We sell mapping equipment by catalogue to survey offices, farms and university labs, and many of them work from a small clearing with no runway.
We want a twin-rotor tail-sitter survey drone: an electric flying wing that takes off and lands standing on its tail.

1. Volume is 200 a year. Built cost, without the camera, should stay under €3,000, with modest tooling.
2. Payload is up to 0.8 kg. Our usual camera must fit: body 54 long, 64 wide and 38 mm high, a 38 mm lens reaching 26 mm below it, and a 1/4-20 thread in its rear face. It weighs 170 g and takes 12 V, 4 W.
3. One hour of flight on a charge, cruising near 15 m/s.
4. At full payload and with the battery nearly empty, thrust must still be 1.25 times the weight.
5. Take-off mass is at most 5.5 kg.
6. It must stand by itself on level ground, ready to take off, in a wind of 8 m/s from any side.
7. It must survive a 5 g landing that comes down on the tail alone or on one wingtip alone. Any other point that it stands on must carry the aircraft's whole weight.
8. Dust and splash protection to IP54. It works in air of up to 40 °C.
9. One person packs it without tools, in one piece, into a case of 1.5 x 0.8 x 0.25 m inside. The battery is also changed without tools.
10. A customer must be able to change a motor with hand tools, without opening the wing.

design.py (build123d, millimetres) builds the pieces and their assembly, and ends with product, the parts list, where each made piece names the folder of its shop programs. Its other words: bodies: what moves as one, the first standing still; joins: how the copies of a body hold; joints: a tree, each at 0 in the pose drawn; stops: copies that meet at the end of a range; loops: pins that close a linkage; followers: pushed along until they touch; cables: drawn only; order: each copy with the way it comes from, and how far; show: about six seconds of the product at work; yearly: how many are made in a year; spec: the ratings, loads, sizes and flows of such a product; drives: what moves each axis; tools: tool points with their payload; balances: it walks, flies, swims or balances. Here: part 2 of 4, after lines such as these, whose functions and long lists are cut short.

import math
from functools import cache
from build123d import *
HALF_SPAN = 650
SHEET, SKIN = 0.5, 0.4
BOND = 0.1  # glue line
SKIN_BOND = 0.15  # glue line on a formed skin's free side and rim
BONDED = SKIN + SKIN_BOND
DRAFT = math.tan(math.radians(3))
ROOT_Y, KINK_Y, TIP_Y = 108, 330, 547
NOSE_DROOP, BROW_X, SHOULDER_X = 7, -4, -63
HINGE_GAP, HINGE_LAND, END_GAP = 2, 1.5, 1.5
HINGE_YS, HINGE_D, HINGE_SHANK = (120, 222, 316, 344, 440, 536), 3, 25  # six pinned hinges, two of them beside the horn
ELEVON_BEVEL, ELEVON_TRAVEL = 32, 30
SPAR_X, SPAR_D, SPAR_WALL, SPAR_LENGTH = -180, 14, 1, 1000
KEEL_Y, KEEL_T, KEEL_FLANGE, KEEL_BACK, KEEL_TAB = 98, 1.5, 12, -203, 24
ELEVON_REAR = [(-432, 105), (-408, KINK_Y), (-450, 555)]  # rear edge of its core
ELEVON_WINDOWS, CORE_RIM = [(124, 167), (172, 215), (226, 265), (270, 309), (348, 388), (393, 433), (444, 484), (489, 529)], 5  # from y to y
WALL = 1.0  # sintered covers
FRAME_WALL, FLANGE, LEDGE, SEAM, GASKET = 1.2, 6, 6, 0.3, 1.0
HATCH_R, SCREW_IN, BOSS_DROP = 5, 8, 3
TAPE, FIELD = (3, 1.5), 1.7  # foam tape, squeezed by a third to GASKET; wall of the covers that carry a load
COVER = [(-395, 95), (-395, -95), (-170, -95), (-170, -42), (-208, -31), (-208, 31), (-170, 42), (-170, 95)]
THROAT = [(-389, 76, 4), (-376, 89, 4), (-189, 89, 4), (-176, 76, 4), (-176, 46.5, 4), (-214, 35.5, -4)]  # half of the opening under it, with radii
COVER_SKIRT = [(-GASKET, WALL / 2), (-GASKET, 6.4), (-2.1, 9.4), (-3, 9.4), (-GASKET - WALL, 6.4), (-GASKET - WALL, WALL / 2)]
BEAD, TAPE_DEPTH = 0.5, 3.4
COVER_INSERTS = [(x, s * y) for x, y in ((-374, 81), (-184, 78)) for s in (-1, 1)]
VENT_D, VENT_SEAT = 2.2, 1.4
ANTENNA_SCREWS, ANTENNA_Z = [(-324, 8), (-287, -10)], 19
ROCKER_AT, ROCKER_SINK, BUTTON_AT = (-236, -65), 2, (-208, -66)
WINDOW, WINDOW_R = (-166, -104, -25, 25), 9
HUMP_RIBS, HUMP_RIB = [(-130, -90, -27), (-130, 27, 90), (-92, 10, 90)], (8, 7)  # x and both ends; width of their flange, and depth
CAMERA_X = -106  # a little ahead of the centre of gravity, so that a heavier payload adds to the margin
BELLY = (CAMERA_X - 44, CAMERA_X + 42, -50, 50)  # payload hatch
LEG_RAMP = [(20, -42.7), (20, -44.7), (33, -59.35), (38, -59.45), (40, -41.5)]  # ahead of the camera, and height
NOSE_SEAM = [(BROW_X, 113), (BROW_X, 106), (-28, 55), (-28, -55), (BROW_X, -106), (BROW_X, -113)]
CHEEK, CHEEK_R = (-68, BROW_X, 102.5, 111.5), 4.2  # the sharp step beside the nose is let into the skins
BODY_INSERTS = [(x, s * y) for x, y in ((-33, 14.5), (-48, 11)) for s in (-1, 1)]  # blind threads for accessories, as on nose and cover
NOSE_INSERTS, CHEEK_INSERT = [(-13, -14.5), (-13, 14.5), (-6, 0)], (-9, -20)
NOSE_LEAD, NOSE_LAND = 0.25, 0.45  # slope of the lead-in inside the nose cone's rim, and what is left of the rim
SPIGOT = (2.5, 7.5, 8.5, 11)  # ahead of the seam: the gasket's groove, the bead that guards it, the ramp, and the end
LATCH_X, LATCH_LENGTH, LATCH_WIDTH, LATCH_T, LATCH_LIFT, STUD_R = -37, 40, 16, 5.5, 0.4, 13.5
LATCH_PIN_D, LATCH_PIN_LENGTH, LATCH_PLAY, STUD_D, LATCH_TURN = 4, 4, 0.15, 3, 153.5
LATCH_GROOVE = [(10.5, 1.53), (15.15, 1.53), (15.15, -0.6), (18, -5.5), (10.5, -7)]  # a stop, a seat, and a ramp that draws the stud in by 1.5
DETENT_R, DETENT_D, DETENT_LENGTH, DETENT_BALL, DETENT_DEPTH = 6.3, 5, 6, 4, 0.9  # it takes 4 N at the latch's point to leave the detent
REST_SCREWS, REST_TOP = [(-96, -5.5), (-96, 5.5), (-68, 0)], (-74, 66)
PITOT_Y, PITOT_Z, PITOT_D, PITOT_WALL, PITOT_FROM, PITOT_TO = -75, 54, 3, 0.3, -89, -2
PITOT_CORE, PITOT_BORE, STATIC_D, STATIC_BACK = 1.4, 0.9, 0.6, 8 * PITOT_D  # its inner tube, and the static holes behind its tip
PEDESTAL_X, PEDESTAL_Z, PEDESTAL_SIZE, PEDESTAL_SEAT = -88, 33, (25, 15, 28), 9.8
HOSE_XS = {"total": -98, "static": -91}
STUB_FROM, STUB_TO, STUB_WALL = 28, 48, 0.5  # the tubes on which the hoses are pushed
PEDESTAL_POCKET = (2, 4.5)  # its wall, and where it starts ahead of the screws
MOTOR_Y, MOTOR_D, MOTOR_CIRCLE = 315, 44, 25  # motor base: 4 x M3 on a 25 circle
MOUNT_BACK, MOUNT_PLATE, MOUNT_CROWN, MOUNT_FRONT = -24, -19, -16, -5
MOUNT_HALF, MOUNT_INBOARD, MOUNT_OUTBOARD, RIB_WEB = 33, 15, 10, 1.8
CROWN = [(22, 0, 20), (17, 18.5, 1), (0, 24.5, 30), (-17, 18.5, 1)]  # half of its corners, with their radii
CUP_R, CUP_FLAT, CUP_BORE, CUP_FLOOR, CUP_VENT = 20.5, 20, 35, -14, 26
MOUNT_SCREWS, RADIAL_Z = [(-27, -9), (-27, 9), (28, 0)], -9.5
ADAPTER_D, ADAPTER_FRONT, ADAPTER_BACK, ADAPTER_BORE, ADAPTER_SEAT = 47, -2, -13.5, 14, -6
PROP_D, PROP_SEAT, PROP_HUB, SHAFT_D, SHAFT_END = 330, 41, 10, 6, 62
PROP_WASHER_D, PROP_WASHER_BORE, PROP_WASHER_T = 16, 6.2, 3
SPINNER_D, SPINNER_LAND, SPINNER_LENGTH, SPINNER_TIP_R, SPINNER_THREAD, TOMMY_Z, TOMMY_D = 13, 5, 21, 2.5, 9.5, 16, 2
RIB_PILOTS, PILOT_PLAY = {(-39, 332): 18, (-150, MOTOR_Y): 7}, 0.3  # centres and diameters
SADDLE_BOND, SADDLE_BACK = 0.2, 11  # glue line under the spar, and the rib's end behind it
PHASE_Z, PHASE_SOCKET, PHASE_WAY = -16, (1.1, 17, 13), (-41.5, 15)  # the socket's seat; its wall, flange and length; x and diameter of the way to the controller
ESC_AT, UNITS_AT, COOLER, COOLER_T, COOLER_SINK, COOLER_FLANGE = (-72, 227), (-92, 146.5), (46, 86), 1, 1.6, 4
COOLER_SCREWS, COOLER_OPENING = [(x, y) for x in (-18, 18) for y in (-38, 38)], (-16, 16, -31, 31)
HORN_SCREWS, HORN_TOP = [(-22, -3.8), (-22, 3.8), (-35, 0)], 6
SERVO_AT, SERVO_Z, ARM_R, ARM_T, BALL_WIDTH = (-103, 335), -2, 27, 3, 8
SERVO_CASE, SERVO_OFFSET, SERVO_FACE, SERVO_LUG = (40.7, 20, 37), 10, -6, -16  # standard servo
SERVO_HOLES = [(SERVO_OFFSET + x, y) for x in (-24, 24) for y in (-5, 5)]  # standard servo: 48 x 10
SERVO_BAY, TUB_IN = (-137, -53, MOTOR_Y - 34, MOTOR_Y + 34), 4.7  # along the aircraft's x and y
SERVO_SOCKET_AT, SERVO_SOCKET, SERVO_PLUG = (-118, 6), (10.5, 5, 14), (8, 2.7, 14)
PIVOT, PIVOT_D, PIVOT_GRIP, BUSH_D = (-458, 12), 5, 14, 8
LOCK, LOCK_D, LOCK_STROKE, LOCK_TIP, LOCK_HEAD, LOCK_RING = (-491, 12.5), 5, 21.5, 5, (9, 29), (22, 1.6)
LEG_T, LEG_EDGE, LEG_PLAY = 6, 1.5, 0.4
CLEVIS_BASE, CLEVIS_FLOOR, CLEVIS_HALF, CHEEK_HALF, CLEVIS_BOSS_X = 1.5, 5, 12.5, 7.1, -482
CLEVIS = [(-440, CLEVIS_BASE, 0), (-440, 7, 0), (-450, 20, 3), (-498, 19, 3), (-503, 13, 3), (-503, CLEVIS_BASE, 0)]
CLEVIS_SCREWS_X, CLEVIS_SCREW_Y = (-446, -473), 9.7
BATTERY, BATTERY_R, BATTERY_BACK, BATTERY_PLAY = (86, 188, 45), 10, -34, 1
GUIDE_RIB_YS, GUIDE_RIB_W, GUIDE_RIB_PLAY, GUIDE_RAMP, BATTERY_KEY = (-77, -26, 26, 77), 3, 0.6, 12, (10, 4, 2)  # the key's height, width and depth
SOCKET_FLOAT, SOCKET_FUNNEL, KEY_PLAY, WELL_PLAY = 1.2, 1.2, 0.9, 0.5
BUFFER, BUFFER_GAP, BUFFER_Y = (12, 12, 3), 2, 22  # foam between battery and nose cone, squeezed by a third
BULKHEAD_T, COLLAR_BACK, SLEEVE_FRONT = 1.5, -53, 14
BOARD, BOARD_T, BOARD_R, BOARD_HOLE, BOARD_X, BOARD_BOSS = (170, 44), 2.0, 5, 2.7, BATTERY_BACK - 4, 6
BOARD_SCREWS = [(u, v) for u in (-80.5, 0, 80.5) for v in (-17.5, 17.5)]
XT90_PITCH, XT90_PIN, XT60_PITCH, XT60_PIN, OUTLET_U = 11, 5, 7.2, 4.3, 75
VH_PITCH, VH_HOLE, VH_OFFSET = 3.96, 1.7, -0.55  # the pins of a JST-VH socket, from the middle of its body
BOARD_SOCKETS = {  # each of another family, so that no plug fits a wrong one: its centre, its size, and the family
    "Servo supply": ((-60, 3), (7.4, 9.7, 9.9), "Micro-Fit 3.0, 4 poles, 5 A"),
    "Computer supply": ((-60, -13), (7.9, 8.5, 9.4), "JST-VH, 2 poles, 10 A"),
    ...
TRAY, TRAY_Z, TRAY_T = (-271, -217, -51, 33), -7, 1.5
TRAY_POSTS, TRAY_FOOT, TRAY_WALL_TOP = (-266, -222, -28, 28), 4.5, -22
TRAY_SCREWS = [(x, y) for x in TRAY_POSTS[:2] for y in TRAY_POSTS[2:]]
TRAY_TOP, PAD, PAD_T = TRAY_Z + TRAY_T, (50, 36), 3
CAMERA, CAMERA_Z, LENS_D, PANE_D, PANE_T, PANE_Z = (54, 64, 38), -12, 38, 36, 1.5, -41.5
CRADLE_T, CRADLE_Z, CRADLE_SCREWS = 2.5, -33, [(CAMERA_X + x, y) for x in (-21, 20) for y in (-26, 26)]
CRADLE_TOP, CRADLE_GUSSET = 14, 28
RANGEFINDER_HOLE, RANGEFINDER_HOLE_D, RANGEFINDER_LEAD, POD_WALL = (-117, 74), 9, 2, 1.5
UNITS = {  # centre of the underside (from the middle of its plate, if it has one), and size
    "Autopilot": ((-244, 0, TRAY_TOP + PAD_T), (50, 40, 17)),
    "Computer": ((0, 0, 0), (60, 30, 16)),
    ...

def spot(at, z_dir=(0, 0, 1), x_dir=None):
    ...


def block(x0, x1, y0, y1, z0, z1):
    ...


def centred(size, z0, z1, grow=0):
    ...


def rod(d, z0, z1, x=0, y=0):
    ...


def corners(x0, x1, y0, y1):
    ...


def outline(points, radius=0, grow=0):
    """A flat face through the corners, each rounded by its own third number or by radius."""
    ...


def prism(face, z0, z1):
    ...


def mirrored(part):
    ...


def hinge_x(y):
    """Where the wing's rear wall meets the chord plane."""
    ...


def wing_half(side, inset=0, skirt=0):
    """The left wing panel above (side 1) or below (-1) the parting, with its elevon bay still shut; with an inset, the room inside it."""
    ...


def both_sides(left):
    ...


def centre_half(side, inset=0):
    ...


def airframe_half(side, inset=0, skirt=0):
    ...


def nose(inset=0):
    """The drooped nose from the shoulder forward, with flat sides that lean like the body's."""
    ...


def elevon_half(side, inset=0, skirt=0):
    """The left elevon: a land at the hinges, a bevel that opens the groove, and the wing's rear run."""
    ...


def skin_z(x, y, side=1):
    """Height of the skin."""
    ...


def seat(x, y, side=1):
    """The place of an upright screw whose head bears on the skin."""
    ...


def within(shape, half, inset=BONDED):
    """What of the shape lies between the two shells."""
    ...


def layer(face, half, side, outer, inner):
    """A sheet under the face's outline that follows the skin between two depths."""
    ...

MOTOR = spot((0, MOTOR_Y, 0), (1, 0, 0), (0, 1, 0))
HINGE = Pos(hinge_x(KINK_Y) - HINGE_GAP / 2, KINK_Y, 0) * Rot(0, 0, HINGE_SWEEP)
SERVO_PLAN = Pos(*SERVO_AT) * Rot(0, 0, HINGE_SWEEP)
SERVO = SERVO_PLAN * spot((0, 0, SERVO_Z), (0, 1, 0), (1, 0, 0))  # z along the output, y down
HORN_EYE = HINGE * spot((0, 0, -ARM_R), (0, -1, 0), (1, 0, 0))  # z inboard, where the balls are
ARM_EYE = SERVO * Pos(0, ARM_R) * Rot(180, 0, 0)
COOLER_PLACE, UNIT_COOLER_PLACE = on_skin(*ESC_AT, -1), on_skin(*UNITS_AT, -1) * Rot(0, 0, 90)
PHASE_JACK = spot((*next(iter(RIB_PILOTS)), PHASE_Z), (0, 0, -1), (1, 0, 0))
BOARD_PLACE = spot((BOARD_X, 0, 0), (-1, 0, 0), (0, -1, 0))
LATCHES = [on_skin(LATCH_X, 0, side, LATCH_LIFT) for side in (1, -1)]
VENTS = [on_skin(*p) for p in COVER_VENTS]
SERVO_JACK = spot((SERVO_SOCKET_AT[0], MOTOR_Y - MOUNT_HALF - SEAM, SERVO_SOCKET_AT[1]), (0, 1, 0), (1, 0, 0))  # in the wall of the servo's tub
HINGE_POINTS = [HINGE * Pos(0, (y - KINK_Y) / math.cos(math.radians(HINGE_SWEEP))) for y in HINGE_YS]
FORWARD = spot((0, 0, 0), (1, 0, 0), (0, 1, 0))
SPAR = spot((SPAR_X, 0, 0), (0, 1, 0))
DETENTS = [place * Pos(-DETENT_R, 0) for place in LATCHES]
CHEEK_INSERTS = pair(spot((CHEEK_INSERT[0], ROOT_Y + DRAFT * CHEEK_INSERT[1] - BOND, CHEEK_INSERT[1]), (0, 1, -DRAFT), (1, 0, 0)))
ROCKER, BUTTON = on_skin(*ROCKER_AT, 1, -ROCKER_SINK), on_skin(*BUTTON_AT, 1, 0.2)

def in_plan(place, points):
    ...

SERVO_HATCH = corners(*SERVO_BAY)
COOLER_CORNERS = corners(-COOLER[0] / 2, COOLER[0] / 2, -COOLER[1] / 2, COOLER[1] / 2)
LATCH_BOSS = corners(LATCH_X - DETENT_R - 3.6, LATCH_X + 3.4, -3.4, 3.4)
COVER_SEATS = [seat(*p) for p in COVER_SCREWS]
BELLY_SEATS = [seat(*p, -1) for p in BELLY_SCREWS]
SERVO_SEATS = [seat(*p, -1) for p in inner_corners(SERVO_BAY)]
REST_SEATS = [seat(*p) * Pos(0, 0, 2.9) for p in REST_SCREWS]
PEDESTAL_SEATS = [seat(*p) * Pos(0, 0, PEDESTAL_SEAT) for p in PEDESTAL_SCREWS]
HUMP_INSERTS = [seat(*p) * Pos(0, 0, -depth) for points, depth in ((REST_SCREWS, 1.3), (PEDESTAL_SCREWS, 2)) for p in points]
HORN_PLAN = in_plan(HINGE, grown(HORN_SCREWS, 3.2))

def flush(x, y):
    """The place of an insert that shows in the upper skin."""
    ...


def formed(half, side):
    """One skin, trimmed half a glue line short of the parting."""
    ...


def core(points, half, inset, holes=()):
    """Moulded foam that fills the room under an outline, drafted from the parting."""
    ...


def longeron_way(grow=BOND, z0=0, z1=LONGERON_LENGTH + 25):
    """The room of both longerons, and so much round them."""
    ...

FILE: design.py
@cache
def make_left_motor_rib():
    """A firewall between two webs that close the notch and carry the thrust back to the spar; a flange under the top skin joins them.
    Two cross walls make a tub for the servo, which keeps what enters by the arm's slot out of the wing.
    It is bonded into the lower shell while that lies in its tool: the skin under its whole length clocks it, and two pilots place it. The spar is laid into its open saddle afterwards."""
    inner, seat_r = MOUNT_HALF + SEAM, SPAR_D / 2 + SADDLE_BOND
    across = lambda x0, x1, half=inner + RIB_WEB, z0=-30, z1=30: block(x0, x1, MOTOR_Y - half, MOTOR_Y + half, z0, z1)
    ((jack, jack_d), (peg, peg_d)), (wall, _, length), (way_x, way_d) = RIB_PILOTS.items(), PHASE_SOCKET, PHASE_WAY
    ledge = outline(SERVO_HATCH, HATCH_R + 2, FLANGE) + outline(corners(peg[0] - peg_d, SERVO_BAY[0], peg[1] - peg_d, peg[1] + peg_d), 3) - inside_ledge(SERVO_HATCH)(0)
    with BuildPart() as blank:
        add([across(SPAR_X - SADDLE_BACK, 20, inner + FRAME_WALL), across(MOUNT_BACK - 8, 20)])
        add([across(MOUNT_BACK, 20, inner), across(SPAR_X - SADDLE_BACK, MOUNT_BACK - 3, inner) - (block(-200, 0, 270, 360, 0, 40) - wing_half(1, BONDED + WALL))], mode=Mode.SUBTRACT)
        add([MOTOR * rod(8, MOUNT_BACK - 8, MOUNT_BACK, *p) for p in MOUNT_SCREWS])
        add([across(x, x + WALL) for x in (SERVO_BAY[0] + TUB_IN - WALL, SERVO_BAY[1] - TUB_IN)])
        add(prism(ledge.face(), -0.5, -30) - wing_half(-1, WALL + GASKET + FRAME_WALL))
        add(SPAR * rod(2 * (seat_r + FRAME_WALL), MOTOR_Y - inner, MOTOR_Y + inner) & across(SPAR_X - SADDLE_BACK, SPAR_X + SADDLE_BACK, z1=0))
    bare = seated(within(blank.part, wing_half, BONDED), SERVO_HATCH, wing_half, -1, SERVO_SEATS)
    with BuildPart() as part:
        add(bare)
        add([rod(jack_d, PHASE_Z, PHASE_Z + length - 3, *jack), block(jack[0], MOUNT_BACK - 2, jack[1] - 5, jack[1] + 5, PHASE_Z + 6, PHASE_Z + length - 3)])
        add(rod(peg_d, skin_z(*peg, -1), skin_z(*peg, -1) + 2, *peg))
        add([MOTOR * rod(4, MOUNT_BACK - 6.5, MOUNT_BACK, *p) for p in MOUNT_SCREWS], mode=Mode.SUBTRACT)
        add([SPAR * rod(2 * seat_r, 0, HALF_SPAN), across(SPAR_X - 20, SPAR_X + seat_r, 50, z0=0)], mode=Mode.SUBTRACT)
        add([PHASE_JACK * prism(phase_outline(wall + BOND), -length, 1), SERVO_JACK * centred(SERVO_SOCKET, -3, 1, BOND),
             spot((way_x, MOTOR_Y - inner, 1), (0, -1, 0)) * rod(way_d, 0, 3)], mode=Mode.SUBTRACT)
        with BuildSketch(Plane.XZ.offset(-MOTOR_Y)):
            with Locations(((SERVO_BAY[0] + SPAR_X + seat_r) / 2, 1)):
                SlotOverall(24, 16)
        extrude(amount=50, both=True, mode=Mode.SUBTRACT)
    return part.part


def make_right_motor_rib():
    return mirrored(make_left_motor_rib())


# ================================================================ hatches and their frames
def band(edge, inner, outer):
    """The strip between two offsets of an outline."""
    return (edge(outer) - edge(inner)).face()


def inside_ledge(points):
    return lambda grow: outline(points, 2 + grow, grow - LEDGE)


def throat(grow):
    """The opening under the top cover; it leaves the cover's screws outside the seal."""
    ring = THROAT + [(x, -y, r) for x, y, r in reversed(THROAT)]
    return outline([(x, y, abs(r + grow)) for x, y, r in ring], grow=grow)


def seated(blank, points, half, side, seats):
    """Sinks the ledge of a cover into a frame, and gives it a blind boss with an insert for each screw."""
    with BuildPart() as part:
        add(blank)
        add([place * rod(10, -BOSS_DROP - 6.7, -1.6) for place in seats])
        add(prism(outline(points, HATCH_R), side * 0.5, side * 70) - half(side, WALL + GASKET), mode=Mode.SUBTRACT)
        add([place * hole for place in seats for hole in (rod(8.2, -BOSS_DROP, 2), rod(4, -BOSS_DROP - 5.7, -BOSS_DROP))], mode=Mode.SUBTRACT)
    return part.part


def frame(points, half, side, seats, opening, lip, bead=0):
    """A flange bonded under the skin, and a stiffening lip round the opening.
    It is bonded with its cover screwed on, which centres it in the skin's opening."""
    with BuildPart() as part:
        add(layer((outline(points, HATCH_R + 2, FLANGE) - opening(-bead)).face(), half, side, BONDED, WALL + GASKET + FRAME_WALL))
        add(layer(band(opening, 0, 1.6), half, side, WALL + GASKET + WALL, lip))
    return seated(part.part, points, half, side, seats)


def round_throat(section):
    """A ring of that section which follows the upper skin round the throat."""
    face, faces = throat(0), []
    middle = (max(p[0] for p in section) + min(p[0] for p in section)) / 2
    for edge in face.edges():
        out = edge.tangent_at(0.5).cross(Vector(0, 0, 1))
        sign = -1 if face.is_inside(edge @ 0.5 + out * 0.1) else 1
        beside = lambda t, offset: edge @ t + edge.tangent_at(t).cross(Vector(0, 0, sign)) * offset
        for t0, t1 in ((0, 0.5), (0.5, 1)) if (edge @ 0).Y * (edge @ 1).Y < 0 else ((0, 1),):  # the skin has a ridge at y = 0
            steps = [t0 + (t1 - t0) * k / 6 for k in range(7)]
            heights = [skin_z(*(round(v, 2) for v in tuple(beside(t, middle))[:2])) for t in steps]
            rails = [Edge.make_spline([beside(t, offset) + Vector(0, 0, z - depth) for t, z in zip(steps, heights)], parameters=list(range(7))) for offset, depth in section]
            faces += [Face.make_surface_from_curves(a, b) for a, b in zip(rails, rails[1:] + rails[:1])]
    return Solid(Shell(faces)).fix()


def lid(points, half, side, seats, loaded=False):
    """A cover flush with the skin, with a level seat on a tapered boss for each screw; one that carries a load is thicker inside its gasket."""
    with BuildPart() as part:
        add(layer(outline(points, HATCH_R, -SEAM), half, side, 0, WALL))
        if loaded:
            add(layer(outline(points, 3, -5), half, side, WALL / 2, FIELD))
        add([place * turned([(0, -BOSS_DROP), (3, -BOSS_DROP), (3.8, -1), (3.8, 0), (0, 0)]) for place in seats])
        add([place * hole for place in seats for hole in (rod(6.2, 0, 3), rod(3.4, -BOSS_DROP, 0))], mode=Mode.SUBTRACT)
    return part.part


def gasket(points, half, side):
    """Foam tape on the ledge; the cover squeezes it by a third."""
    with BuildPart() as part:
        add(layer((outline(points, HATCH_R, -0.8) - outline(points, 3, -0.8 - TAPE[0])).face(), half, side, WALL + GASKET - TAPE[1], WALL + GASKET))
    return part.part


def make_cover_frame():
    plain = frame(COVER, centre_half, 1, COVER_SEATS, throat, lip=10.5, bead=BEAD)
    with BuildPart() as part:
        add(plain)
        add(longeron_way(0.5, 50, 90), mode=Mode.SUBTRACT)
    return part.part


def make_cover_gasket():
    """Foam tape in the frame's throat. It presses on the cover's skirt from the side, so it can't bow the cover up between its screws."""
    with BuildPart() as part:
        add(layer(band(throat, -TAPE[1], 0), centre_half, 1, TAPE_DEPTH, TAPE_DEPTH + TAPE[0]))
    return part.part


def make_top_cover():
    plain = lid(COVER, centre_half, 1, COVER_SEATS)
    with BuildPart() as part:
        add(plain)
        add(round_throat(COVER_SKIRT))
        add(longeron_way(0.5, 50, 90), mode=Mode.SUBTRACT)
        add([flush(*p) * rod(5.6, -4.6, -0.6) for p in COVER_INSERTS] + [place * rod(7, -VENT_SEAT, -0.5) for place in VENTS])
        add([rod(7.6, ANTENNA_Z, seat(*p).position.Z, *p) for p in ANTENNA_SCREWS])
        add(ROCKER * block(-13.7, 13.7, -9, 9, -1.5, ROCKER_SINK - 0.5))
        add(BUTTON * rod(15, -2.5, 0))
        add([flush(*p) * rod(3, -3.6, 2) for p in COVER_INSERTS], mode=Mode.SUBTRACT)
        add([seat(*p) * hole for p in ANTENNA_SCREWS for hole in (rod(6.2, 0, 3), rod(3.4, -20, 0))], mode=Mode.SUBTRACT)
        add([place * rod(VENT_D, -3, 1) for place in VENTS], mode=Mode.SUBTRACT)  # they let the bay breathe
        add([ROCKER * block(-12.5, 12.5, -7.8, 7.8, 0, 6), ROCKER * block(-9.5, 9.5, -6.35, 6.35, -3, 0)], mode=Mode.SUBTRACT)  # 19 x 13 rocker cut-out
        add([BUTTON * rod(13.4, 0, 3), BUTTON * rod(8.3, -3, 0)], mode=Mode.SUBTRACT)
    return part.part


def make_antenna_window():
    with BuildPart() as part:
        add(layer(outline(corners(*WINDOW), WINDOW_R, -SEAM), centre_half, 1, 0, WALL))
    return part.part


def make_hump_frame():
    """Hard point under the hump for the window, the leg rest and the pitot, with a shelf for the satellite receiver; its ribs back the skin out to the keels."""
    x0, x1, y0, y1 = WINDOW
    plan = [(x0 - 5, y1 + 5), (x0 - 5, y0 - 5), (-106, y0 - 5), (-106, -90), (-79, -90), (-79, -12), (-64, -12), (-64, 12), (x1 + 5, 12), (x1 + 5, y1 + 5)]
    (x, _, z), (length, width, _) = UNITS["Satellite receiver"]
    ribs = lambda t, longer=0: [outline(corners(at - t / 2, at + t / 2, start - longer, end + longer)) for at, start, end in HUMP_RIBS]
    shelf = block(x - length / 2, x + length / 2, -width / 2 - 3.4, width / 2 + 3.4, z - FRAME_WALL, 60) - block(x0, x1, -width / 2 - 2.2, width / 2 + 2.2, z, 60)
    with BuildPart() as part:
        add(layer((outline(plan, 3) + ribs(HUMP_RIB[0]) - outline(corners(*WINDOW), 4, -5)).face(), centre_half, 1, BONDED, WALL + BOND + FRAME_WALL))
        add([layer(face, centre_half, 1, WALL + GASKET, HUMP_RIB[1]) for face in ribs(FRAME_WALL, -1)])
        add(shelf & centre_half(1, WALL + GASKET))
        add([place * rod(7, -5.8, 0) for place in HUMP_INSERTS])
        add(prism(outline(corners(*WINDOW), WINDOW_R), 40, 70) - centre_half(1, WALL + BOND), mode=Mode.SUBTRACT)
        add([place * rod(3.5, -4.8, 3) for place in HUMP_INSERTS], mode=Mode.SUBTRACT)
        add([*(rod(5, 20, 60, hose, PITOT_Y) for hose in HOSE_XS.values()), rod(22, z - 2, z + 1, x, 0)], mode=Mode.SUBTRACT)
    return part.part


def make_belly_frame():
    return frame(corners(*BELLY), centre_half, -1, BELLY_SEATS, inside_ledge(corners(*BELLY)), lip=10.5)


def make_belly_gasket():
    return gasket(corners(*BELLY), centre_half, -1)


def make_payload_hatch():
    plain = lid(corners(*BELLY), centre_half, -1, BELLY_SEATS, loaded=True)
    with BuildPart() as part:
        add(plain)
        bosses = [rod(PANE_D + 4, -50, PANE_Z + PANE_T, CAMERA_X), *(rod(7, -50, CRADLE_Z, *p) for p in CRADLE_SCREWS)]
        add([boss & centre_half(-1, SKIN) for boss in bosses])
        with BuildSketch(Plane.XZ):  # the folded lower leg lies on this ramp
            Polygon(*((CAMERA_X + x, z) for x, z in LEG_RAMP), align=None)
        extrude(amount=LEG_T / 2, both=True)
        ribs = [Pos(CAMERA_X, 0) * rib for rib in (block(31, 34.5, -35, 35, -50, -34.5), block(-36.5, -34.5, -35, 35, -50, -35), block(19, 34, -LEG_T / 2, LEG_T / 2, -50, -38),
                                                   *(block(-36, 34, y - 1, y + 1, -50, -35) for _, y in CRADLE_SCREWS[:2]))]  # lead the loads of ramp and payload to the corners
        add([rib & centre_half(-1, SKIN) for rib in ribs])
        add([rod(PANE_D - 4, -50, 0, CAMERA_X), rod(PANE_D + 2 * BOND, PANE_Z, 0, CAMERA_X)], mode=Mode.SUBTRACT)
        add([rod(2.3, CRADLE_Z - 8, CRADLE_Z, *p) for p in CRADLE_SCREWS], mode=Mode.SUBTRACT)
    return part.part


def make_camera_pane():
    with BuildPart() as part:
        with BuildSketch():
            Circle(PANE_D / 2)
        extrude(amount=PANE_T)
    return part.part


CAMERA_SOCKET = spot((CAMERA_X - CAMERA[0] / 2, 0, CAMERA_Z + 14), (-1, 0, 0))


def make_payload_cradle():
    """A wall for the camera's screw, braced to its top by two cheeks; the camera lies between them, on their ledges."""
    back, front, side = CAMERA_X - CAMERA[0] / 2, CRADLE_SCREWS[-1][0] + 5, CAMERA[1] / 2 + SEAM
    cheek = Plane.XZ * outline([(back, CRADLE_Z), (front, CRADLE_Z), (front, CAMERA_Z), (back + CRADLE_GUSSET, CAMERA_Z), (back, CRADLE_TOP)])
    with BuildPart() as part:
        with BuildSketch(Plane.YZ.offset(back)):
            add(outline(corners(-side - 1.6, side + 1.6, CRADLE_Z, CRADLE_TOP)))
            with Locations((0, -21)):
                SlotOverall(36, 12, mode=Mode.SUBTRACT)
        extrude(amount=-CRADLE_T)
        for s in (1, -1):
            add(Solid.extrude(Pos(0, s * side) * cheek, (0, s * 1.6, 0)))
            add([block(back, front, *sorted((s * 22, s * side)), CRADLE_Z, CRADLE_Z + CRADLE_T), block(back, front, *sorted((s * (side - 2), s * side)), CAMERA_Z - 2, CAMERA_Z - SEAM)])
        add([rod(3.2, CRADLE_Z, CRADLE_Z + 3, *p) for p in CRADLE_SCREWS], mode=Mode.SUBTRACT)
        add(CAMERA_SOCKET * rod(6.8, 0, 4), mode=Mode.SUBTRACT)  # 1/4-20 camera screw
    return part.part


def ahead_of_seam(grow=0):
    return prism(outline([*NOSE_SEAM, (90, -113), (90, 113)], 0, grow), -70, 70)


def along_seam(x0, x1):
    """A band between two distances ahead of the nose's seam."""
    return Pos(x0, 0, 0) * ahead_of_seam() - Pos(x1, 0, 0) * ahead_of_seam()


def lead_in(x0, inset0, x1, inset1):
    """A solid between two distances ahead of the nose's seam, whose faces slope from one depth under the nose's skin to another."""
    (x_end, y_end), (x_kink, y_kink) = NOSE_SEAM[1:3]

    def section(y):
        x = x_kink + (x_end - x_kink) * max(y - y_kink, 0) / (y_end - y_kink)
        points = []
        for ahead, inset, side in ((x0, inset0, 1), (x1, inset1, 1), (x1, inset1, -1), (x0, inset0, -1)):
            hits = nose().find_intersection_points(Axis((x + ahead, min(max(y, 0.01), y_end), 0), (0, 0, 1)))
            points.append((x + ahead, y, side * (max(side * p.Z for p, _ in hits) - inset)))
        return Wire.make_polygon(points)

    left = Solid.make_loft([section(y_kink * k / 4) for k in range(5)]) + Solid.make_loft([section(y_kink + (ROOT_Y - y_kink) * k / 4) for k in range(5)])
    for side in (1, -1):
        left = left.split(Plane((BROW_X + x0, ROOT_Y - inset0 - BOND, 0), z_dir=((inset1 - inset0) / (x1 - x0), 1, side * DRAFT)), Keep.BOTTOM)
    return both_sides(left)


def battery_section(grow):
    _, width, height = BATTERY
    return Plane.YZ * outline(corners(-width / 2, width / 2, -height / 2, height / 2), BATTERY_R + grow, grow)


def battery_key(grow):
    """Along the battery's left side; it goes in one way up only."""
    z, width, depth = BATTERY_KEY
    return block(BATTERY_BACK - grow, SLEEVE_FRONT + 5 * grow, BATTERY[1] / 2 - depth - grow, BATTERY[1] / 2 + BATTERY_PLAY + WALL / 2, z - width / 2 - grow, z + width / 2 + grow)


def guide_ribs():
    """They rise inside the sleeve's mouth and centre the battery, so that its weight never reaches the plug."""
    root = -BATTERY_PLAY - WALL / 2
    side_view = Plane.XZ * outline([(BATTERY_BACK, -GUIDE_RIB_PLAY), (SLEEVE_FRONT - GUIDE_RAMP, -GUIDE_RIB_PLAY), (SLEEVE_FRONT, -BATTERY_PLAY), (SLEEVE_FRONT, root), (BATTERY_BACK, root)])
    rib = Solid.extrude(Pos(0, -GUIDE_RIB_W / 2) * side_view, (0, GUIDE_RIB_W, 0))
    return ([Rot(a, 0, 0) * Pos(0, y, -BATTERY[2] / 2) * rib for a in (0, 180) for y in GUIDE_RIB_YS]
            + [Pos(0, 0, -BATTERY_KEY[0]) * Rot(a, 0, 0) * Pos(0, 0, -BATTERY[1] / 2) * rib for a in (90, -90)])

def make_battery_guide():
    """A bulkhead with a collar bonded to both shells, the cheeks beside the nose, a spigot that centres the nose cone and carries its gasket,
    the sleeve in which the battery slides, and behind that a well for the power board, which goes in and out through the sleeve."""
    back, (groove, bead, ramp, end) = BATTERY_BACK - BULKHEAD_T, SPIGOT
    slot = outline([(x, y, r) for (x, y), r in zip(corners(*CHEEK), (CHEEK_R - BOND, 0, 0, CHEEK_R - BOND))], grow=-SKIN_BOND)
    cheeks = [(prism(slot, 0, side * 40) & airframe_half(side)) - airframe_half(side, 2 * WALL) - ahead_of_seam() for side in (1, -1)]
    collar = block(COLLAR_BACK, BROW_X - 2, -120, 120, -70, 70)
    slope = (GASKET - SEAM) / (end - ramp)
    guard = nose(WALL + SEAM) & along_seam(bead, end) & lead_in(bead - 2, WALL + SEAM - slope * (ramp - bead + 2), end + 2, WALL + GASKET + 2.4 * slope)
    spigot = (nose(WALL + SEAM) & along_seam(-4, groove)) + (nose(WALL + GASKET) & along_seam(groove - 0.5, bead + 0.5)) + guard - nose(WALL + GASKET + WALL)
    sleeve = [Solid.extrude(Pos(x, 0, 0) * battery_section(grow), (length, 0, 0)) for x, grow, length in ((back, BATTERY_PLAY + WALL, SLEEVE_FRONT - back), (BATTERY_BACK, BATTERY_PLAY, 90))]
    well = lambda grow, z0: BOARD_PLACE * prism(outline(corners(-BOARD[0] / 2, BOARD[0] / 2, -BOARD[1] / 2, BOARD[1] / 2), BOARD_R + grow, grow), z0, BOARD_T + BOARD_BOSS)
    ears = [Pos(u, v) * (rod(6.5, BOARD_T, BOARD_T + BOARD_BOSS) + block(-3.25, 3.25, *sorted((0, math.copysign(5.5, v))), BOARD_T, BOARD_T + BOARD_BOSS)) for u, v in BOARD_SCREWS]
    with BuildPart() as part:
        add(within(collar - ahead_of_seam(SEAM), centre_half))
        add([within(block(x0, x1, -120, 120, -70, 70), centre_half, BONDED + FRAME_WALL) for x0, x1 in ((COLLAR_BACK - 1, back), (BATTERY_BACK, 0))], mode=Mode.SUBTRACT)
        add(spigot)
        add([*cheeks, *(cheek.mirror(Plane.XZ) for cheek in cheeks)])
        add([sleeve[0], well(WELL_PLAY + 1.5, BOARD_X - back)])
        add([sleeve[1], well(WELL_PLAY, BOARD_X - BATTERY_BACK - 1)], mode=Mode.SUBTRACT)
        add([*guide_ribs(), battery_key(0), *(BOARD_PLACE * ear for ear in ears)])
        with BuildSketch(Plane.XY):
            with GridLocations(1, 52, 1, 3):
                with Locations(((BATTERY_BACK + SLEEVE_FRONT) / 2 - 3, 0)):
                    RectangleRounded(SLEEVE_FRONT - BATTERY_BACK - 20, 42, 5)
        extrude(amount=BATTERY[2] / 2 + BATTERY_PLAY + WALL + 0.2, both=True, mode=Mode.SUBTRACT)
        add([block(back, BATTERY_BACK, y - KEEL_T / 2 - BOND, y + KEEL_T / 2 + BOND, -KEEL_TAB / 2 - BOND, KEEL_TAB / 2 + BOND) for y in (KEEL_Y, -KEEL_Y)], mode=Mode.SUBTRACT)
        boss = outline([(x - LATCH_X, y) for x, y in LATCH_BOSS], 3.2)
        add([place * solid for place in LATCHES for solid in (prism(boss, -3, 0), prism(outline([(x - LATCH_X, y) for x, y in LATCH_BOSS], 4.2, 1.1), -7.5, -2.2))])
        add([flush(*p) * rod(6, -6, -1.4) for p in BODY_INSERTS] + [place * rod(6, -4.6, -0.8) for place in CHEEK_INSERTS])
        add([BOARD_PLACE * rod(3.5, BOARD_T, BOARD_T + BOARD_BOSS, *p) for p in BOARD_SCREWS], mode=Mode.SUBTRACT)
        add([place * rod(4, -6, 0) for place in LATCHES] + [place * rod(DETENT_D + 2 * BOND, -DETENT_LENGTH - BOND, 0) for place in DETENTS], mode=Mode.SUBTRACT)
        add([flush(*p) * rod(3, -5, 1) for p in BODY_INSERTS] + [place * rod(3, -3.6, 1) for place in CHEEK_INSERTS], mode=Mode.SUBTRACT)
    return part.part


def make_nose_gasket():
    with BuildPart() as part:
        add((nose(WALL + GASKET - TAPE[1]) & along_seam(SPIGOT[1] - 0.5 - TAPE[0], SPIGOT[1] - 0.5)) - nose(WALL + GASKET))
    return part.part


BUFFER_X = BATTERY_BACK + BATTERY[0] + BUFFER_GAP


def make_battery_buffer():
    with BuildPart() as part:
        Box(*BUFFER, align=(Align.CENTER, Align.CENTER, Align.MIN))
    return part.part


def make_nose_cone():
    """Slides over the guide's spigot; two foam buffers on ribs press the battery home, and the latches catch its studs."""
    a, b = BUFFER[0] / 2, BUFFER[1] / 2
    with BuildPart() as part:
        add((nose() & ahead_of_seam(-SEAM)) - nose(WALL))
        add(lead_in(-1.5, NOSE_LAND - NOSE_LEAD * (1.5 + SEAM), 5, NOSE_LAND + NOSE_LEAD * (5 - SEAM)), mode=Mode.SUBTRACT)
        for y in (-BUFFER_Y, BUFFER_Y):
            add([block(BUFFER_X, 70, y - 0.6, y + 0.6, -40, 40) & nose(WALL / 2), block(BUFFER_X, BUFFER_X + FRAME_WALL, y - a, y + a, -b, b)])
        add([place * rod(STUD_D, -LATCH_LIFT - 0.8, 2.4, STUD_R) for place in LATCHES])
        add([flush(*p) * rod(6, -4.6, -0.6) for p in NOSE_INSERTS])
        add([flush(*p) * rod(3, -3.6, 2) for p in NOSE_INSERTS], mode=Mode.SUBTRACT)
    return part.part


def make_nose_latch():
    """A diamond turn button; a groove under one point takes the nose cone's stud, and a dimple the detent's ball."""
    a, b = LATCH_LENGTH / 2, LATCH_WIDTH / 2
    with BuildPart() as part:
        extrude(outline([(a, -1.8, 1), (a, 1.8, 1), (0, b + 0.4, 6), (-a, 1.8, 1), (-a, -1.8, 1), (0, -b - 0.4, 6)]), LATCH_T, dir=(0, 0, 1))
        chamfer(part.faces().sort_by(Axis.Z)[-1].edges(), 0.5)
        with Locations((0, 0, LATCH_T)):
            CounterBoreHole(LATCH_PIN_D / 2 + 0.15, 3.2, LATCH_T - LATCH_PIN_LENGTH + LATCH_PLAY)
        add(prism(outline(LATCH_GROOVE), 0, 2.8), mode=Mode.SUBTRACT)
        with Locations((-DETENT_R, 0, DETENT_DEPTH - DETENT_BALL / 2)):
            Sphere(DETENT_BALL / 2 + 0.01, mode=Mode.SUBTRACT)
    return part.part


def make_leg_rest():
    """A ramp on three ears, on which the folded upper leg lies."""
    x, z = REST_TOP
    with BuildPart() as part:
        with BuildSketch(Plane.XZ):
            Polygon((-97, 50), (x + 2, 50), (x + 2, z - 1.5), (x, z), (-92, 58.5), (-97, 57), align=None)
        extrude(amount=2.9, both=True)
        add(prism(outline([(-96, -6), (x + 5, -4.4), (x + 7, 0), (x + 5, 4.4), (-96, 6)]), 50, 57))
        add([place * rod(7.2, -5, 0) for place in REST_SEATS])
        add([place * hole for place in REST_SEATS for hole in (rod(5, 0, 12), rod(2.8, -9, 0))], mode=Mode.SUBTRACT)
        add(centre_half(1), mode=Mode.SUBTRACT)
    return part.part


PITOT = spot((PITOT_FROM, PITOT_Y, PITOT_Z), (1, 0, 0))


def make_pitot_pedestal():
    dome = lambda a, b, c: Solid.make_sphere(1, angle1=0).transform_geometry(Matrix([[a, 0, 0, PEDESTAL_X], [0, b, 0, PITOT_Y], [0, 0, c, PEDESTAL_Z], [0, 0, 0, 1]]))
    wall, start = PEDESTAL_POCKET
    pocket = dome(*(r - wall for r in PEDESTAL_SIZE)) & block(PEDESTAL_X + start, 0, PITOT_Y - 20, PITOT_Y + 20, PEDESTAL_Z + 1, PITOT_Z - PITOT_D / 2 - wall)
    with BuildPart() as part:
        add(dome(*PEDESTAL_SIZE) - centre_half(1))
        add(pocket, mode=Mode.SUBTRACT)
        add([place * hole for place in PEDESTAL_SEATS for hole in (rod(5.2, 0, 20), rod(2.8, -15, 0))], mode=Mode.SUBTRACT)
        total, static = (x - PITOT_FROM for x in HOSE_XS.values())
        add([PITOT * rod(PITOT_D + BOND, 0, 40), PITOT * rod(PITOT_D - 2 * PITOT_WALL, static - 1, 0), PITOT * rod(PITOT_CORE + BOND, total, 0)], mode=Mode.SUBTRACT)
        add([hole for x in HOSE_XS.values() for hole in (rod(1.8, STUB_TO, PITOT_Z + 1.4, x, PITOT_Y), rod(PITOT_D + BOND, STUB_FROM, STUB_TO, x, PITOT_Y))], mode=Mode.SUBTRACT)
        add(spot((-104, PITOT_Y - 6.5, 45), (0, -1, 0)) * rod(3, 0, 10), mode=Mode.SUBTRACT)
    return part.part


def make_pitot_tube():
    """A pitot-static probe: its inner tube takes the total pressure, and the ring round that the static pressure from four holes."""
    tip, r, inner, core_r = PITOT_TO - PITOT_FROM, PITOT_D / 2, PITOT_D / 2 - PITOT_WALL, PITOT_CORE / 2
    tail = HOSE_XS["total"] - PITOT_FROM + 1.5
    blank = turned([(PITOT_BORE / 2, tail), (core_r, tail), (core_r, tip - 3), (inner, tip - 3), (inner, 0), (r, 0), (r, tip - 0.7), (r - 0.7, tip), (PITOT_BORE / 2, tip)])
    with BuildPart() as part:
        add(blank)
        add([Rot(0, 0, a) * spot((r, 0, tip - STATIC_BACK), (1, 0, 0)) * rod(STATIC_D, -0.5, 0) for a in range(0, 360, 90)], mode=Mode.SUBTRACT)
    return part.part


def make_hose_stub():
    with BuildPart() as part:
        with BuildSketch():
            Circle(PITOT_D / 2)
            Circle(PITOT_D / 2 - STUB_WALL, mode=Mode.SUBTRACT)
        extrude(amount=STUB_TO - STUB_FROM)
    return part.part


def make_rangefinder_pod():
    """Closed all round: its rim is bonded to the skin, and the sensor is bonded into its rear wall."""
    (x, y, z), (length, width, height) = UNITS["Rangefinder"]
    rear, top = x - length / 2, z + 2 * height
    room = lambda x0, x1, grow, z0, z1: block(rear + x0, rear + x1, y - width / 2 - grow, y + width / 2 + grow, z0, z1)
    side_view = lambda x0, inset: Plane.XZ.offset(-y) * outline([(rear + x0, top, 0), (rear + x0, z - POD_WALL - BOND + inset, 0), (rear + 28 - inset / 3, z - POD_WALL - BOND + inset, 20), (rear + 60 - 1.5 * inset, top, 0)])
    with BuildPart() as part:
        extrude(side_view(0, 0), width / 2 + BOND + POD_WALL, both=True)
        extrude(side_view(length, POD_WALL + 0.3), width / 2 - 0.2, both=True, mode=Mode.SUBTRACT)
        add([room(0, length + BOND, BOND, z - BOND, z + height + BOND), room(2 * POD_WALL, length, -0.2, z + height + POD_WALL, 0)], mode=Mode.SUBTRACT)
        add(centre_half(-1, -BOND), mode=Mode.SUBTRACT)
    return part.part


def make_tray_support():
    """Four posts and a low wall, on a flange that is bonded to the lower skin through a window of the liner."""
    edge = lambda grow: outline(corners(*TRAY_POSTS), max(grow, 0), grow)
    with BuildPart() as part:
        add(prism(band(edge, -TRAY_FOOT, TRAY_FOOT), -60, TRAY_Z) - centre_half(-1, BONDED + FRAME_WALL))
        add(prism(band(edge, -FRAME_WALL / 2, FRAME_WALL / 2), -60, TRAY_WALL_TOP))
        add([rod(8, -60, TRAY_Z, *p) for p in TRAY_SCREWS])
        add(centre_half(-1, BONDED), mode=Mode.INTERSECT)
        add([rod(4, -60, TRAY_Z, *p) for p in TRAY_SCREWS], mode=Mode.SUBTRACT)
    return part.part


def make_avionics_tray():
    with BuildPart() as part:
        with BuildSketch():
            add(outline(corners(*TRAY), 4))
            with Locations(TRAY_SCREWS):
                Circle(1.7, mode=Mode.SUBTRACT)
            with Locations(UNITS["Autopilot"][0][:2]):
                RectangleRounded(PAD[0] - 20, PAD[1] - 16, 4, mode=Mode.SUBTRACT)
        extrude(amount=TRAY_T)
    return part.part


def make_damper_pad():
    with BuildPart() as part:
        with BuildSketch():
            RectangleRounded(*PAD, 3)
        extrude(amount=PAD_T)
    return part.part


def make_power_board():
    with BuildPart() as part:
        with BuildSketch():
            RectangleRounded(*BOARD, BOARD_R)
            with Locations(BOARD_SCREWS):
                Circle(BOARD_HOLE / 2, mode=Mode.SUBTRACT)
            with GridLocations(XT90_PITCH, 1, 2, 1):
                Circle(XT90_PIN / 2 + BOND, mode=Mode.SUBTRACT)
            with GridLocations(2 * OUTLET_U, XT60_PITCH, 2, 2):
                Circle(XT60_PIN / 2 + BOND, mode=Mode.SUBTRACT)
            with Locations(Vector(BOARD_SOCKETS["Computer supply"][0]) + (0, VH_OFFSET)):
                with GridLocations(VH_PITCH, 1, 2, 1):
                    Circle(VH_HOLE / 2, mode=Mode.SUBTRACT)
        extrude(amount=BOARD_T)
    return part.part


# ================================================================ elevons and their linkage
def hinge_notches():
    return [outline(in_plan(place, corners(-1.9, 3, -1.9, 1.9)), 1.1) for place in HINGE_POINTS]


@cache
def make_left_elevon_top():
    with BuildPart() as part:
        add(formed(elevon_half, 1))
        add([HINGE * rod(2.5, 0, 20, *p) for p in HORN_SCREWS], mode=Mode.SUBTRACT)
        add([prism(face, 0, 10) for face in hinge_notches()], mode=Mode.SUBTRACT)
    return part.part


def horn_opening():
    return outline(HORN_PLAN, 3.5, 0.5)


@cache
def make_left_elevon_bottom():
    with BuildPart() as part:
        add(formed(elevon_half, -1))
        add([prism(face, -30, 0) for face in (horn_opening(), *hinge_notches())], mode=Mode.SUBTRACT)
    return part.part


def core_edge(y):
    """Where the rear edge of the elevon's core crosses span y."""
    (x0, y0), (x1, y1) = ELEVON_REAR[y > KINK_Y:][:2]
    return x0 + (x1 - x0) * (y - y0) / (y1 - y0)


@cache
def elevon_core_blank():
    """A ladder of foam that fills the nose and both ends, where the skins lap on it, and is solid round the horn and the hinges."""
    front = lambda y: hinge_x(y) - HINGE_GAP - CORE_RIM - (skin_z(hinge_x(y), y) - skin_z(hinge_x(y), y, -1)) / 2 * math.tan(math.radians(ELEVON_BEVEL))
    windows = [[(round(front(y), 1), y) for y in ends] + [(core_edge(y) + CORE_RIM, y) for y in ends[::-1]] for ends in ELEVON_WINDOWS]
    round_horn = [in_plan(HINGE, corners(-39, -18, -8, 8)), corners(core_edge(KINK_Y) + CORE_RIM, -376, KINK_Y - 16, KINK_Y + 13)]
    return core([*ELEVON_REAR, *((hinge_x(y) + 3, y) for _, y in ELEVON_REAR[::-2])], elevon_half, BONDED, [*round_horn, *windows])


HINGE_BORES, HINGE_BORE_D, HINGE_BORE_DEPTH = [place * FORWARD for place in HINGE_POINTS], HINGE_D + 2 * BOND, HINGE_SHANK + 0.5


@cache
def make_left_elevon_core():
    r = HINGE_BORE_D / 2
    blank, bore = elevon_core_blank(), turned([(0, 0), (r, 0), (r, -HINGE_BORE_DEPTH), (0, -HINGE_BORE_DEPTH - 0.6 * r)])
    with BuildPart() as part:
        add(blank)
        add([place * bore for place in HINGE_BORES], mode=Mode.SUBTRACT)
    return part.part


def make_right_elevon_top():
    return mirrored(make_left_elevon_top())


def make_right_elevon_bottom():
    return mirrored(make_left_elevon_bottom())


def make_right_elevon_core():
    return mirrored(make_left_elevon_core())


def make_hinge_fork():
    with BuildPart() as part:
        Sphere(HINGE_D / 2)
        add(FORWARD * turned([(0, 0), (HINGE_D / 2, 0), (HINGE_D / 2, HINGE_SHANK - 1.5), (0.6, HINGE_SHANK), (0, HINGE_SHANK)]))
        add(block(-2, 1.7, -0.6, 0.6, -2, 2), mode=Mode.SUBTRACT)
        Cylinder(0.5, 2, rotation=(90, 0, 0))
    return part.part


def make_hinge_blade():
    with BuildPart() as part:
        add(FORWARD * turned([(0, -2.2), (HINGE_D / 2, -2.2), (HINGE_D / 2, 1.5 - HINGE_SHANK), (0.6, -HINGE_SHANK), (0, -HINGE_SHANK)]))
        add(block(-2.2, 0, -0.55, 0.55, -1.3, 1.3))
        Cylinder(1.4, 1.1, rotation=(90, 0, 0))
        Cylinder(0.52, 2, rotation=(90, 0, 0), mode=Mode.SUBTRACT)
    return part.part


@cache
def make_left_horn():
    """A pedestal that reaches through the core to the top skin, a flange on the bottom skin, and the blade."""
    with BuildPart() as part:
        add(prism(outline(HORN_PLAN, 3.2), -11, 10) - (prism(outline(HORN_PLAN, 0, 2), 0, 12) - elevon_half(1, BONDED)))
        add(HINGE * block(-43, -14, -10, 10, -11.6, -3) - elevon_half(-1))
        blade = Plane.XZ * outline([(-40, -11, 0), (-15, -11, 0), (7, -ARM_R + 1, 4), (0, -ARM_R - 7, 4)])
        add(HINGE * Solid.extrude(Pos(0, -ARM_T / 2) * blade, (0, ARM_T, 0)))
        add([HORN_EYE * rod(3.1, -3, 3), *(HINGE * rod(1.75, -6.5, 10, *p) for p in HORN_SCREWS)], mode=Mode.SUBTRACT)
    return part.part


@cache
def make_left_horn_plate():
    with BuildPart() as part:
        add(prism(outline(HORN_PLAN, 2.8, -0.4), 1, HORN_TOP) - elevon_half(1))
        add([HINGE * rod(2.5, 0, 10, *p) for p in HORN_SCREWS], mode=Mode.SUBTRACT)
    return part.part


@cache
def make_left_servo_gasket():
    return gasket(SERVO_HATCH, wing_half, -1)


@cache
def make_left_servo_cover():
    """Carries the servo on two posts; a fairing, open to the rear, shields its arm."""
    plain, low = lid(SERVO_HATCH, wing_half, -1, SERVO_SEATS, loaded=True), SERVO_Z - ARM_R - 6.5
    side_view = lambda grow, rear: Plane.XZ * outline([(rear, -5, 0), (rear, low - grow, 0), (18 + grow, low - grow, 9), (40 + grow, -5, 0)])
    outer, inner = (SERVO_PLAN * Solid.extrude(Pos(0, -12.5 - grow) * side_view(grow, rear), (0, 17 + 2 * grow, 0)) for grow, rear in ((WALL, -16), (0, -18)))
    posts = [SERVO * block(SERVO_OFFSET + s * 24 - 3.4, SERVO_OFFSET + s * 24 + 3.4, -8.6, 20, SERVO_LUG - 9, SERVO_LUG) for s in (1, -1)]
    with BuildPart() as part:
        add(plain)
        add(outer - inner - wing_half(-1, SKIN))
        add([post - (block(-400, 0, 200, 400, -50, -5) - wing_half(-1, SKIN)) for post in posts])
        add([SERVO_PLAN * block(-15, 15, -2.5, 2.5, -20, 0), ARM_EYE * rod(7, 0, 20)], mode=Mode.SUBTRACT)
        add([SERVO * rod(2.3, SERVO_LUG - 9, SERVO_LUG, *p) for p in SERVO_HOLES], mode=Mode.SUBTRACT)
    return part.part


def make_right_horn():
    return mirrored(make_left_horn())


def make_right_horn_plate():
    return mirrored(make_left_horn_plate())


def make_right_servo_gasket():
    return mirrored(make_left_servo_gasket())


def make_right_servo_cover():
    return mirrored(make_left_servo_cover())


# ================================================================ propulsion
def mount_plate():
    """The plate with its two crowns, seen along the shaft."""
    edge = lambda x: (MOUNT_INBOARD + MOUNT_OUTBOARD) / 2 - x * (MOUNT_INBOARD - MOUNT_OUTBOARD) / (2 * MOUNT_HALF)
    plate = outline([(-MOUNT_HALF, -MOUNT_INBOARD), (MOUNT_HALF, -MOUNT_OUTBOARD), (MOUNT_HALF, MOUNT_OUTBOARD), (-MOUNT_HALF, MOUNT_INBOARD)], 1)
    face = (plate + mount_crown()).face()
    return face.fillet_2d(2.1, [v for v in face.vertices() if abs(abs(v.Y) - edge(v.X)) < 0.01 and abs(v.X) < CROWN[0][0]])


def mount_crown():
    return outline([*CROWN, *((-x, -y, r) for x, y, r in CROWN)])


def mount_cup():
    """Round, with a flat under each radial screw."""
    return (Face(Wire.make_circle(CUP_R)) & Face.make_rect(2 * CUP_FLAT, 2 * CUP_FLAT)).face()


RADIALS = [Rot(0, 0, a) * spot((CUP_FLAT, 0, RADIAL_Z), (1, 0, 0)) for a in (0, 90, 180, 270)]
MOTOR_SCREWS = [tuple((Rot(0, 0, a) * Pos(MOTOR_CIRCLE / 2, 0)).position)[:2] for a in (45, 135, 225, 315)]


def make_motor_mount():
    plate, crown, cup = mount_plate(), mount_crown(), mount_cup()
    with BuildPart() as part:
        add(prism(plate, MOUNT_BACK, MOUNT_PLATE))
        add(prism(crown, MOUNT_PLATE, MOUNT_CROWN))
        add(prism(cup, MOUNT_CROWN, MOUNT_FRONT))
        with Locations((0, 0, MOUNT_FRONT)):
            CounterBoreHole(CUP_VENT / 2, CUP_BORE / 2, MOUNT_FRONT - CUP_FLOOR)
        chamfer(part.faces().sort_by(Axis.Z)[-1].inner_wires()[0].edges(), 0.4)
        with Locations([(*p, MOUNT_PLATE) for p in MOUNT_SCREWS]):
            Hole(1.7)
        add([place * rod(3.4, -5, 0) for place in RADIALS], mode=Mode.SUBTRACT)
    return part.part


def turned(profile):
    """A round piece from its half section: radius and z."""
    with BuildPart() as part:
        with BuildSketch(Plane.XZ):
            Polygon(*profile, align=None)
        revolve(axis=Axis.Z)
    return part.part


SPIGOT_D = CUP_BORE - 0.06
RADIAL_THREAD = (SPIGOT_D - ADAPTER_BORE) / 2


def make_motor_adapter():
    r, s, b = ADAPTER_D / 2, SPIGOT_D / 2, ADAPTER_BORE / 2
    blank = turned([(b, ADAPTER_BACK), (s - 0.5, ADAPTER_BACK), (s, ADAPTER_BACK + 0.5), (s, MOUNT_FRONT), (r - 0.3, MOUNT_FRONT), (r, MOUNT_FRONT + 0.3), (r, ADAPTER_FRONT - 0.3), (r - 0.3, ADAPTER_FRONT), (b, ADAPTER_FRONT)])
    with BuildPart() as part:
        add(blank)
        add([hole for p in MOTOR_SCREWS for hole in (rod(6, ADAPTER_BACK, ADAPTER_SEAT, *p), rod(3.4, ADAPTER_SEAT, ADAPTER_FRONT, *p))], mode=Mode.SUBTRACT)
        add([place * rod(3, -CUP_FLAT + 3, 0) for place in RADIALS], mode=Mode.SUBTRACT)
    return part.part


def make_motor_stator():
    """Base with its vents and lead outlet, bearing tube and stator core."""
    r, z = MOTOR_D / 2, ADAPTER_FRONT
    blank = turned([(4.5, z), (r, z), (r, 7), (r - 2, 7), (r - 2, 3), (7, 3), (7, 10), (9, 10), (9, 27), (2.52, 27), (2.52, z + 1), (4.5, z + 1)])
    with BuildPart() as part:
        add(blank)
        for angle in (0, 90, 180, 270):
            with BuildSketch(Plane(Rot(0, 0, angle) * spot((r, 0, 2.8), (1, 0, 0), (0, 1, 0)))):
                SlotOverall(15, 4)
            extrude(amount=-4, mode=Mode.SUBTRACT)
        add([rod(3, z, 3, *p) for p in MOTOR_SCREWS], mode=Mode.SUBTRACT)
    return part.part


def make_motor_winding():
    with BuildPart() as part:
        add(rod(22, 10, 27) - rod(18, 10, 27))
        for angle in range(0, 360, 30):
            with BuildSketch(Plane(Rot(0, 0, angle) * spot((10, 0, 18.5), (1, 0, 0), (0, 0, 1)))):
                SlotOverall(24, 5.2)
            extrude(amount=7.6)
    return part.part


def make_motor_rotor():
    """The bell with its windows, the shaft and the propeller driver."""
    r, s = MOTOR_D / 2, SHAFT_D / 2
    blank = turned([(0, -4), (2.5, -4), (2.5, -2.5), (4, -2.5), (4, -1.05), (2.5, -1.05), (2.5, 27.05), (6, 27.05), (6, 33.5), (13, 33.5), (r - 3.5, 31), (r - 3.5, 7.4), (r, 7.4),
                    (r, 31.5), (r - 1.5, 33), (11, 37), (9.5, 38), (9.5, PROP_SEAT), (s, PROP_SEAT), (s, SHAFT_END), (0, SHAFT_END)])
    with BuildPart() as part:
        add(blank)
        with BuildSketch(Plane.XY.offset(27)):
            with PolarLocations(20, 6, 10):
                RectangleRounded(15, 13, 2.5)
        extrude(amount=12, mode=Mode.SUBTRACT)
    return part.part


BLADE = [(6, 13, 20, 5), (28, 21, 30, 4.2), (55, 29, 25, 3.2), (85, 31, 17.5, 2.5), (115, 26, 13, 1.9), (142, 18, 10.5, 1.4), (PROP_D / 2, 7, 9, 0.8)]  # radius, chord, pitch angle, thickness


@cache
def make_left_propeller():
    sections = []
    for r, chord, angle, t in BLADE:
        front, back = (chord / 2, 0), (-chord / 2, 0)
        faces = [Edge.make_bezier(front, (chord / 2, h * t), (0, h * t), back) for h in (0.9, -0.45)]
        sections.append(spot((r, 0, PROP_HUB / 2), (1, 0, 0), (0, 1, 0)) * Rot(0, 0, angle) * Wire(faces))
    blade = Solid.make_loft(sections)
    with BuildPart() as part:
        add(rod(22, 0, PROP_HUB))
        add(blade)
        add(Rot(0, 0, 180) * blade)
        add(rod(SHAFT_D + 0.05, 0, PROP_HUB), mode=Mode.SUBTRACT)
    return part.part


def make_right_propeller():
    return mirrored(make_left_propeller())


def make_propeller_washer():
    r, bore = PROP_WASHER_D / 2, PROP_WASHER_BORE / 2
    return turned([(bore, 0), (r, 0), (r, PROP_WASHER_T - 1), (r - 1, PROP_WASHER_T), (bore, PROP_WASHER_T)])


def spinner_ogive():
    """The flank's radius, and the point where it meets the round tip."""
    r, rise = SPINNER_D / 2, SPINNER_LENGTH - SPINNER_TIP_R - SPINNER_LAND
    step = r - SPINNER_TIP_R
    flank = SPINNER_TIP_R + (rise ** 2 + step ** 2) / (2 * step)
    along = flank / (flank - SPINNER_TIP_R)
    return flank, (r - flank + (flank - r) * along, SPINNER_LAND + rise * along)


def make_spinner():
    """The left one is tapped right-handed and the right one left-handed, so that the drag of each propeller tightens it."""
    r, (flank, meet) = SPINNER_D / 2, spinner_ogive()
    with BuildPart() as part:
        with BuildSketch(Plane.XZ):
            with BuildLine():
                Polyline((0, SPINNER_LENGTH), (0, SPINNER_THREAD + 3.5), (2.5, SPINNER_THREAD + 2), (2.5, SPINNER_THREAD), (SHAFT_D / 2, SPINNER_THREAD), (SHAFT_D / 2, 0), (r, 0), (r, SPINNER_LAND))
                RadiusArc((r, SPINNER_LAND), meet, -flank)
                RadiusArc(meet, (0, SPINNER_LENGTH), -SPINNER_TIP_R)
            make_face()
        revolve(axis=Axis.Z)
        with Locations((0, 0, TOMMY_Z)):
            Cylinder(TOMMY_D / 2, SPINNER_D, rotation=(0, 90, 0), mode=Mode.SUBTRACT)
    return part.part


def cooler_opening(grow):
    return outline(corners(*COOLER_OPENING), 1 + grow, grow)


@cache
def cooler_frame(place):
    with BuildPart() as part:
        add(place * prism(outline(COOLER_CORNERS, 6, COOLER_FLANGE), -COOLER_SINK - GASKET - FRAME_WALL, 3) & wing_half(-1, BONDED))
        add([place * rod(7, -COOLER_SINK - 5.5, -2, *p) for p in COOLER_SCREWS])
        add([place * prism(outline(COOLER_CORNERS, 4, SEAM), -COOLER_SINK, 5), place * prism(cooler_opening(0), -9, 5)], mode=Mode.SUBTRACT)
        add(place * prism(cooler_opening(TAPE[0] + 1), -COOLER_SINK - GASKET, 0), mode=Mode.SUBTRACT)
        add([place * rod(3.5, -COOLER_SINK - 4.5, 0, *p) for p in COOLER_SCREWS], mode=Mode.SUBTRACT)
    return part.part


def make_left_cooler_frame():
    return cooler_frame(COOLER_PLACE)


def make_left_unit_frame():
    return cooler_frame(UNIT_COOLER_PLACE)


def make_cooler_gasket():
    with BuildPart() as part:
        extrude(band(cooler_opening, 0.5, 0.5 + TAPE[0]), TAPE[1], dir=(0, 0, 1))
    return part.part


def make_right_cooler_frame():
    return mirrored(make_left_cooler_frame())


def make_right_unit_frame():
    return mirrored(make_left_unit_frame())


def make_cooling_plate():
    with BuildPart() as part:
        with BuildSketch():
            RectangleRounded(*COOLER, 4)
            with Locations(COOLER_SCREWS):
                Circle(1.45, mode=Mode.SUBTRACT)
        extrude(amount=COOLER_T)
    return part.part


ESC = (30, 60, 13)
# Its sockets face into the wing, so that it passes its opening with the plugs on.
ESC_SUPPLY, ESC_SIGNAL, ESC_PHASES = (spot((0, y, sink - ESC[2]), (0, 0, -1), (1, 0, 0)) for y, sink in ((20, 13), (6, 0), (-18, 0)))


def make_speed_controller():
    with BuildPart() as part:
        Box(*ESC, align=(Align.CENTER, Align.CENTER, Align.MAX))
        chamfer(part.faces().sort_by(Axis.Z)[0].edges(), 1)
        add([ESC_SUPPLY * xt_housing(16.6, 8.8, 8, 14), ESC_SIGNAL * plug_housing(), ESC_PHASES * phase_housing()], mode=Mode.SUBTRACT)
        add(ESC_SUPPLY * xt_housing(13.5, 6.2, 8, 15))  # XT60
    return part.part


# ================================================================ legs
def clevis_recess(x):
    """What is milled off a side of the clevis, above the floor and ahead of x."""
    return outline([(x, CLEVIS_FLOOR, 3), (-420, CLEVIS_FLOOR, 0), (-420, 40, 0), (x, 40, 0)])

def make_leg_clevis():
    """Two cheeks on a floor. Each pair of screw holes has one tapped and one clear, so that two clevises fit back to back."""
    with BuildPart() as part:
        extrude(Plane.XZ * outline(CLEVIS), CLEVIS_HALF, both=True)
        extrude(Plane.XZ.offset(CHEEK_HALF) * clevis_recess(CLEVIS_BOSS_X), 10, dir=(0, -1, 0), mode=Mode.SUBTRACT)
        extrude(Plane.XZ.offset(-CHEEK_HALF) * clevis_recess(-520), 10, dir=(0, 1, 0), mode=Mode.SUBTRACT)
        add(block(-520, -420, -(LEG_T + LEG_PLAY) / 2, (LEG_T + LEG_PLAY) / 2, CLEVIS_FLOOR, 40), mode=Mode.SUBTRACT)
        add([PIVOT_PLACE * rod(PIVOT_D, -20, 5), LOCK_PLACE * rod(LOCK_D, -25, 5)], mode=Mode.SUBTRACT)
        add([rod(d, 0, CLEVIS_FLOOR, x, s * CLEVIS_SCREW_Y) for x in CLEVIS_SCREWS_X for d, s in ((2.7, -1), (2.5, 1))], mode=Mode.SUBTRACT)
    return part.part
